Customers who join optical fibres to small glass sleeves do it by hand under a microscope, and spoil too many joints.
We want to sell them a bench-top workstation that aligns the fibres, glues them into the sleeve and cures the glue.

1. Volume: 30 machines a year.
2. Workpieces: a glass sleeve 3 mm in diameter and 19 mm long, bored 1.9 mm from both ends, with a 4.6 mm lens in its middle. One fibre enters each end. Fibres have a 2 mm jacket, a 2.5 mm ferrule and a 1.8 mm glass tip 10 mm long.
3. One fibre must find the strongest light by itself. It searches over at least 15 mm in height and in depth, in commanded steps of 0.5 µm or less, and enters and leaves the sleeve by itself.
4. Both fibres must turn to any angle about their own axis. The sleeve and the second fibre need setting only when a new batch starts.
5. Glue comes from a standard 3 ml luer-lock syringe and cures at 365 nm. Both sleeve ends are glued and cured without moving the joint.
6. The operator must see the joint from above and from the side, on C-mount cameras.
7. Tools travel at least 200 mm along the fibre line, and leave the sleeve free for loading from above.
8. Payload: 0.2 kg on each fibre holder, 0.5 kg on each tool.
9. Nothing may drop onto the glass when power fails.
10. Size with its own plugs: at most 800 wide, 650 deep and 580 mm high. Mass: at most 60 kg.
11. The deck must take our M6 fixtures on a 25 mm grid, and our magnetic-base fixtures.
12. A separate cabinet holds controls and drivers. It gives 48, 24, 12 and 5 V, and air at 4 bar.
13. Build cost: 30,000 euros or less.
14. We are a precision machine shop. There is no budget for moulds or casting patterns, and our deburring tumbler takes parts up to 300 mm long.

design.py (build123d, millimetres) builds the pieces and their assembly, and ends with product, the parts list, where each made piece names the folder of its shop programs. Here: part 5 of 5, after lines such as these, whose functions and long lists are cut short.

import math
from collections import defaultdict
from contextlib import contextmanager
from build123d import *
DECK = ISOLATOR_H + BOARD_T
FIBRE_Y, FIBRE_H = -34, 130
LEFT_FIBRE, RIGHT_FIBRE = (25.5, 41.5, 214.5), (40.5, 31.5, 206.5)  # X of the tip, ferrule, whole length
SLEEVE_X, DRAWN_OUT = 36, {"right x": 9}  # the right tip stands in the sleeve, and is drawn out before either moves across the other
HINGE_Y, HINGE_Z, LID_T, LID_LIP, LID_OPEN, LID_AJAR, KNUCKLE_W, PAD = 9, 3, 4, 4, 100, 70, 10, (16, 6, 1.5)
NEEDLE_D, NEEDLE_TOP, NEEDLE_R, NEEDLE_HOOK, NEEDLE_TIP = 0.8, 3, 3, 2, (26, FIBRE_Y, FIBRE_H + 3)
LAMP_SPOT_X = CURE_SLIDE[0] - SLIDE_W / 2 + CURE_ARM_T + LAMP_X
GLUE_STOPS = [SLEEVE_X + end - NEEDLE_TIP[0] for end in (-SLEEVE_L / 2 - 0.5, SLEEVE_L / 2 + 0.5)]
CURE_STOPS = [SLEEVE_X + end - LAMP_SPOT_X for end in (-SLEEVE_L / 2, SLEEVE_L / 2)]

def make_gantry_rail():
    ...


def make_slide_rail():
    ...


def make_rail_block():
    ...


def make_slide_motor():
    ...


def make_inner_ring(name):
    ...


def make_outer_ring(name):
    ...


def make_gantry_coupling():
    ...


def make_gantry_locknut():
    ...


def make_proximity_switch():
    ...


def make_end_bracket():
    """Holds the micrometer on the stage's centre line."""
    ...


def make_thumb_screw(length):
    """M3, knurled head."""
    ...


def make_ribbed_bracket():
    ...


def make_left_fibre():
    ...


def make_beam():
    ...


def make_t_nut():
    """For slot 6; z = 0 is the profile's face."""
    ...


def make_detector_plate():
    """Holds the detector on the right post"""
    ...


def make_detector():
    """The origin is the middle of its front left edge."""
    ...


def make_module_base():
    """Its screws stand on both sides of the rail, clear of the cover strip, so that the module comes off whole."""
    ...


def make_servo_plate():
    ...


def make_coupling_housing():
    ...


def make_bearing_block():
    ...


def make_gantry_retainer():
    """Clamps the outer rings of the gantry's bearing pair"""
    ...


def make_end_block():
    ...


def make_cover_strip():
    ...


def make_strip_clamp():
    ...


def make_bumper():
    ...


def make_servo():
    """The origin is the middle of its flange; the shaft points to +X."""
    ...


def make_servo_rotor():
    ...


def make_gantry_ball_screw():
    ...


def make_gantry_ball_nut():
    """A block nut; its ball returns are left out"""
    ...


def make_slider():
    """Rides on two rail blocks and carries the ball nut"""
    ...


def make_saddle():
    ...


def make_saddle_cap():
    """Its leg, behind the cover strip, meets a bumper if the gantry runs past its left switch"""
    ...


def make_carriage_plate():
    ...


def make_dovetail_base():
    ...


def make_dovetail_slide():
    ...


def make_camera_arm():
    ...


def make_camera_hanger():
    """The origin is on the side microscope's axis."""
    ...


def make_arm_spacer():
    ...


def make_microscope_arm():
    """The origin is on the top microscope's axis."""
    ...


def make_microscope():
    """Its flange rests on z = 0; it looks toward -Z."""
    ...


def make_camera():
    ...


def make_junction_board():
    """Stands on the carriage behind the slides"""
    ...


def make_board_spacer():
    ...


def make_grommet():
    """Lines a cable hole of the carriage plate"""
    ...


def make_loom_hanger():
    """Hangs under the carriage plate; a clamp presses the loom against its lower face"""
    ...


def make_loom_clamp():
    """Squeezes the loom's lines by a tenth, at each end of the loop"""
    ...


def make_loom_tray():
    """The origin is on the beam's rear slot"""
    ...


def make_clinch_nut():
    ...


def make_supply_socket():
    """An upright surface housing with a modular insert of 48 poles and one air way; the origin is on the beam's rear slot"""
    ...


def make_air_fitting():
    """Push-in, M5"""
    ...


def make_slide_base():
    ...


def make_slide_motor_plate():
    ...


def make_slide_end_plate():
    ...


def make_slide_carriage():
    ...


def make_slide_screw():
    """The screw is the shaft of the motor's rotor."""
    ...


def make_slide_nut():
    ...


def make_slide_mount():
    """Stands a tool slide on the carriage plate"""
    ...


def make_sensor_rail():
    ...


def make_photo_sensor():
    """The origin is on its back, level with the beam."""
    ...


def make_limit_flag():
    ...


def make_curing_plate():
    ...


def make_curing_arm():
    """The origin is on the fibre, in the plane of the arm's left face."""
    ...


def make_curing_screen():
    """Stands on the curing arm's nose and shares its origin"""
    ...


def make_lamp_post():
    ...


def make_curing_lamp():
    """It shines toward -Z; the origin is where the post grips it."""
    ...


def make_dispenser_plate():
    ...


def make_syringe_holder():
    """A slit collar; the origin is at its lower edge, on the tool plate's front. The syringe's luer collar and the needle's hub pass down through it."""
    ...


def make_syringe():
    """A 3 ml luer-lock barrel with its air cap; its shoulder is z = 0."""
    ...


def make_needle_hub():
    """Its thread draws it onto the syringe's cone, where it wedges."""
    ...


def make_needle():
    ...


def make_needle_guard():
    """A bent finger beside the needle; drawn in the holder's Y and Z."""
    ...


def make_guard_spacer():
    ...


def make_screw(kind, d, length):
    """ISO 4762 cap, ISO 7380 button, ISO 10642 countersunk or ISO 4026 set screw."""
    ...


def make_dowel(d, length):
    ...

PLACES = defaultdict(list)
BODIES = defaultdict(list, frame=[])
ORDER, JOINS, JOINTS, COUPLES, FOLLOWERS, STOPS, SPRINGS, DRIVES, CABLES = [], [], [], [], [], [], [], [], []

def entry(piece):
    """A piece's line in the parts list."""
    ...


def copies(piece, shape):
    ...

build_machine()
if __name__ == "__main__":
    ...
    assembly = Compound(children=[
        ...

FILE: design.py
        *copies("End bracket", make_end_bracket()),  # End bracket
        *copies("Ribbed bracket", make_ribbed_bracket()),  # Ribbed bracket
        *copies("Left fibre", make_left_fibre()),  # Left fibre
        *copies("T nut", make_t_nut()),  # T nut
        *copies("Detector plate", make_detector_plate()),  # Detector plate
        *copies("Detector", make_detector()),  # Detector
        *copies("Beam", make_beam()),  # Beam
        *copies("Supply socket", make_supply_socket()),  # Supply socket
        *copies("Air fitting", make_air_fitting()),  # Air fitting
        *copies("Loom tray", make_loom_tray()),  # Loom tray
        *copies("Clinch nut", make_clinch_nut()),  # Clinch nut
        *copies("Loom clamp", make_loom_clamp()),  # Loom clamp
        *copies("Module base", make_module_base()),  # Module base
        *copies("Rail block", make_rail_block()),  # Rail block
        *copies("Gantry rail", make_gantry_rail()),  # Gantry rail
        *copies("Slider", make_slider()),  # Slider
        *copies("Gantry ball screw", make_gantry_ball_screw()),  # Gantry ball screw
        *copies("Gantry ball nut", make_gantry_ball_nut()),  # Gantry ball nut
        *copies("Bearing block", make_bearing_block()),  # Bearing block
        *copies("Gantry bearing outer ring", make_outer_ring("Gantry bearing")),  # Gantry bearing outer ring
        *copies("Gantry bearing inner ring", make_inner_ring("Gantry bearing")),  # Gantry bearing inner ring
        *copies("Gantry retainer", make_gantry_retainer()),  # Gantry retainer
        *copies("Gantry locknut", make_gantry_locknut()),  # Gantry locknut
        *copies("Coupling housing", make_coupling_housing()),  # Coupling housing
        *copies("Gantry coupling", make_gantry_coupling()),  # Gantry coupling
        *copies("Servo plate", make_servo_plate()),  # Servo plate
        *copies("Servo", make_servo()),  # Servo
        *copies("Servo rotor", make_servo_rotor()),  # Servo rotor
        *copies("Bearing 686 outer ring", make_outer_ring("Bearing 686")),  # Bearing 686 outer ring
        *copies("Bearing 686 inner ring", make_inner_ring("Bearing 686")),  # Bearing 686 inner ring
        *copies("End block", make_end_block()),  # End block
        *copies("Bumper", make_bumper()),  # Bumper
        *copies("Proximity switch", make_proximity_switch()),  # Proximity switch
        *copies("Cover strip", make_cover_strip()),  # Cover strip
        *copies("Strip clamp", make_strip_clamp()),  # Strip clamp
        *copies("Saddle", make_saddle()),  # Saddle
        *copies("Saddle cap", make_saddle_cap()),  # Saddle cap
        *copies("Carriage plate", make_carriage_plate()),  # Carriage plate
        *copies("Grommet", make_grommet()),  # Grommet
        *copies("Dovetail base", make_dovetail_base()),  # Dovetail base
        *copies("Dovetail slide", make_dovetail_slide()),  # Dovetail slide
        *copies("Loom hanger", make_loom_hanger()),  # Loom hanger
        *copies("Board spacer", make_board_spacer()),  # Board spacer
        *copies("Junction board", make_junction_board()),  # Junction board
        *copies("Slide mount", make_slide_mount()),  # Slide mount
        *copies("Slide base", make_slide_base()),  # Slide base
        *copies("Slide rail", make_slide_rail()),  # Slide rail
        *copies("Slide carriage", make_slide_carriage()),  # Slide carriage
        *copies("Slide motor plate", make_slide_motor_plate()),  # Slide motor plate
        *copies("Slide motor", make_slide_motor()),  # Slide motor
        *copies("Slide screw", make_slide_screw()),  # Slide screw
        *copies("Slide nut", make_slide_nut()),  # Slide nut
        *copies("Slide end plate", make_slide_end_plate()),  # Slide end plate
        *copies("Sensor rail", make_sensor_rail()),  # Sensor rail
        *copies("Photo sensor", make_photo_sensor()),  # Photo sensor
        *copies("Limit flag", make_limit_flag()),  # Limit flag
        *copies("Dispenser plate", make_dispenser_plate()),  # Dispenser plate
        *copies("Syringe holder", make_syringe_holder()),  # Syringe holder
        *copies("Syringe", make_syringe()),  # Syringe
        *copies("Needle hub", make_needle_hub()),  # Needle hub
        *copies("Needle", make_needle()),  # Needle
        *copies("Guard spacer", make_guard_spacer()),  # Guard spacer
        *copies("Needle guard", make_needle_guard()),  # Needle guard
        *copies("Curing arm", make_curing_arm()),  # Curing arm
        *copies("Lamp post", make_lamp_post()),  # Lamp post
        *copies("Curing lamp", make_curing_lamp()),  # Curing lamp
        *copies("Curing screen", make_curing_screen()),  # Curing screen
        *copies("Curing plate", make_curing_plate()),  # Curing plate
        *copies("Camera arm", make_camera_arm()),  # Camera arm
        *copies("Camera hanger", make_camera_hanger()),  # Camera hanger
        *copies("Microscope", make_microscope()),  # Microscope
        *copies("Camera", make_camera()),  # Camera
        *copies("Arm spacer", make_arm_spacer()),  # Arm spacer
        *copies("Microscope arm", make_microscope_arm()),  # Microscope arm
        *copies("Button screw M2.5x6", make_screw("Button", 2.5, 6)),  # Button screw M2.5x6
        *copies("Button screw M2.5x10", make_screw("Button", 2.5, 10)),  # Button screw M2.5x10
        *copies("Button screw M3x6", make_screw("Button", 3, 6)),  # Button screw M3x6
        *copies("Button screw M3x8", make_screw("Button", 3, 8)),  # Button screw M3x8
        *copies("Button screw M4x6", make_screw("Button", 4, 6)),  # Button screw M4x6
        *copies("Button screw M4x8", make_screw("Button", 4, 8)),  # Button screw M4x8
        *copies("Button screw M5x6", make_screw("Button", 5, 6)),  # Button screw M5x6
        *copies("Cap screw M2x5", make_screw("Cap", 2, 5)),  # Cap screw M2x5
        *copies("Cap screw M2x6", make_screw("Cap", 2, 6)),  # Cap screw M2x6
        *copies("Cap screw M2x8", make_screw("Cap", 2, 8)),  # Cap screw M2x8
        *copies("Cap screw M2x10", make_screw("Cap", 2, 10)),  # Cap screw M2x10
        *copies("Cap screw M2x12", make_screw("Cap", 2, 12)),  # Cap screw M2x12
        *copies("Cap screw M2.5x6", make_screw("Cap", 2.5, 6)),  # Cap screw M2.5x6
        *copies("Cap screw M2.5x8", make_screw("Cap", 2.5, 8)),  # Cap screw M2.5x8
        *copies("Cap screw M2.5x10", make_screw("Cap", 2.5, 10)),  # Cap screw M2.5x10
        *copies("Cap screw M2.5x25", make_screw("Cap", 2.5, 25)),  # Cap screw M2.5x25
        *copies("Cap screw M2.5x30", make_screw("Cap", 2.5, 30)),  # Cap screw M2.5x30
        *copies("Cap screw M3x6", make_screw("Cap", 3, 6)),  # Cap screw M3x6
        *copies("Cap screw M3x8", make_screw("Cap", 3, 8)),  # Cap screw M3x8
        *copies("Cap screw M3x10", make_screw("Cap", 3, 10)),  # Cap screw M3x10
        *copies("Cap screw M3x12", make_screw("Cap", 3, 12)),  # Cap screw M3x12
        *copies("Cap screw M3x14", make_screw("Cap", 3, 14)),  # Cap screw M3x14
        *copies("Cap screw M3x16", make_screw("Cap", 3, 16)),  # Cap screw M3x16
        *copies("Cap screw M3x18", make_screw("Cap", 3, 18)),  # Cap screw M3x18
        *copies("Cap screw M3x30", make_screw("Cap", 3, 30)),  # Cap screw M3x30
        *copies("Cap screw M4x8", make_screw("Cap", 4, 8)),  # Cap screw M4x8
        *copies("Cap screw M4x10", make_screw("Cap", 4, 10)),  # Cap screw M4x10
        *copies("Cap screw M4x12", make_screw("Cap", 4, 12)),  # Cap screw M4x12
        *copies("Cap screw M4x20", make_screw("Cap", 4, 20)),  # Cap screw M4x20
        *copies("Cap screw M4x25", make_screw("Cap", 4, 25)),  # Cap screw M4x25
        *copies("Cap screw M4x60", make_screw("Cap", 4, 60)),  # Cap screw M4x60
        *copies("Cap screw M4x70", make_screw("Cap", 4, 70)),  # Cap screw M4x70
        *copies("Cap screw M5x10", make_screw("Cap", 5, 10)),  # Cap screw M5x10
        *copies("Cap screw M5x12", make_screw("Cap", 5, 12)),  # Cap screw M5x12
        *copies("Cap screw M5x16", make_screw("Cap", 5, 16)),  # Cap screw M5x16
        *copies("Cap screw M5x25", make_screw("Cap", 5, 25)),  # Cap screw M5x25
        *copies("Cap screw M6x10", make_screw("Cap", 6, 10)),  # Cap screw M6x10
        *copies("Cap screw M6x12", make_screw("Cap", 6, 12)),  # Cap screw M6x12
        *copies("Countersunk screw M3x6", make_screw("Countersunk", 3, 6)),  # Countersunk screw M3x6
        *copies("Countersunk screw M3x8", make_screw("Countersunk", 3, 8)),  # Countersunk screw M3x8
        *copies("Dowel 2x16", make_dowel(2, 16)),  # Dowel 2x16
        *copies("Dowel 3x10", make_dowel(3, 10)),  # Dowel 3x10
        *copies("Dowel 3x24", make_dowel(3, 24)),  # Dowel 3x24
        *copies("Dowel 4x16", make_dowel(4, 16)),  # Dowel 4x16
        *copies("Set screw M2x2.5", make_screw("Set", 2, 2.5)),  # Set screw M2x2.5
        *copies("Set screw M2.5x3", make_screw("Set", 2.5, 3)),  # Set screw M2.5x3
        *copies("Set screw M2.5x4", make_screw("Set", 2.5, 4)),  # Set screw M2.5x4
        *copies("Set screw M3x4", make_screw("Set", 3, 4)),  # Set screw M3x4
        *copies("Set screw M4x6", make_screw("Set", 4, 6)),  # Set screw M4x6
        *copies("Set screw M4x10", make_screw("Set", 4, 10)),  # Set screw M4x10
        *copies("Thumb screw M3x6", make_thumb_screw(6)),  # Thumb screw M3x6
        *copies("Thumb screw M3x10", make_thumb_screw(10)),  # Thumb screw M3x10
        *copies("Thumb screw M3x25", make_thumb_screw(25)),  # Thumb screw M3x25
    ])

    product = {
        "name": "Optical alignment gantry workstation",
        "yearly": 30,
        "pieces": {piece: entry(piece) for piece in PLACES},
        "bodies": dict(BODIES),
        "joins": JOINS,
        "joints": JOINTS,
        "stops": STOPS,
        "couples": COUPLES,
        "followers": FOLLOWERS,
        "springs": SPRINGS,
        "drives": DRIVES,
        "tools": [
            {"on": "Tip block-1", "at": [RIGHT_FIBRE[0], FIBRE_Y, DECK + FIBRE_H], "payload_kg": 0.2},
            {"on": "Tip block-2", "at": [LEFT_FIBRE[0], FIBRE_Y, DECK + FIBRE_H], "payload_kg": 0.2},
            {"on": "Syringe holder-1", "at": [NEEDLE_TIP[0], FIBRE_Y, DECK + NEEDLE_TIP[2]], "payload_kg": 0.5},
            {"on": "Curing arm-1", "at": [LAMP_SPOT_X, FIBRE_Y, DECK + FIBRE_H], "payload_kg": 0.5},
        ],
        # Supplies, drivers, a fuse for each rail and the stop button stand in the control cabinet; the button drops the contactor of both drive rails, the lamps and the glue valve.
        # 48 V, 10 A: servo drive (3 A rated, 9 A peak) -> socket -> power lead of the gantry servo; its 5 V encoder has the second lead. The drive holds the open gantry to 140 N, which a hand bears.
        # 24 V, 6 A: five 0.75 A five-phase drivers, those of the three stages set to 40% current -> the 12-pin leads of right x, y, z and both rolls; without current, detent and friction hold right z, and the worms lock themselves;
        #   two 0.67 A two-phase drivers -> socket -> loom -> junction board -> the motors of the curing and dispenser slides, whose lead screws lock themselves; the gantry's two proximity switches.
        # 5 V, 1 A.
        # 12 V, 2 A: both cameras (in the loom) and the detector. Three 0.5 A current sources -> loom -> junction board -> curing lamps, which stand behind a UV-absorbing screen and still call for UV glasses.
        # Air, 4 bar: valve -> socket -> hose in the loom -> syringe. The ties that bundle the cables are left out
        "cables": CABLES,
        "order": ORDER,  # each stage and bracket is indicated square to the fibre line before it is tightened; locknuts, set screws and the screws of all that moves get threadlocker
        "show": [
            # Shut the lid and draw the right tip out; centre the sleeve and the left fibre by hand
            {"move": {"curing": 70, "dispenser": 60, "right lid": -LID_AJAR, **DRAWN_OUT}, "seconds": 0.8},
            {"move": {"left y thimble": 1440, "middle y thimble": 1440, "middle z thimble": -1440}, "seconds": 0.4},
            {"move": {"left y thimble": 0, "middle y thimble": 0, "middle z thimble": 0}, "seconds": 0.4},
            # Search for the light, then push both tips into the sleeve; the rolls stay as found until the glue is cured
            {"move": {"gantry": -12, "right y": 4, "right z": -3, "right roll": 90, "left roll": -90}, "seconds": 0.8},
            {"move": {"right y": -3, "right z": 3, "right roll": -120, "left roll": 90}, "seconds": 0.8},
            {"move": {"right y": 0, "right z": 0, "right roll": -70, "left roll": 40}, "seconds": 0.6},
            {"move": {"gantry": GLUE_STOPS[0], "right x": 0, "left x thimble": 4320}, "seconds": 0.7},
            # A drop of glue at each end of the sleeve
            {"move": {"dispenser": -1}, "seconds": 0.5},
            {"move": {"dispenser": 12}, "seconds": 0.2},
            {"move": {"gantry": GLUE_STOPS[1]}, "seconds": 0.3},
            {"move": {"dispenser": -1}, "seconds": 0.2},
            {"move": {"dispenser": 60}, "seconds": 0.4},
            # Cure both
            {"move": {"gantry": CURE_STOPS[0]}, "seconds": 0.4},
            {"move": {"curing": 0}, "seconds": 0.5},
            {"light": True, "seconds": 0.3},
            {"move": {"gantry": CURE_STOPS[1]}, "seconds": 0.5},
            {"move": {"curing": 70}, "seconds": 0.5},
            {"move": {"gantry": 0}, "seconds": 0.5},
        ],
        "spec": {"grams": 50000},
    }
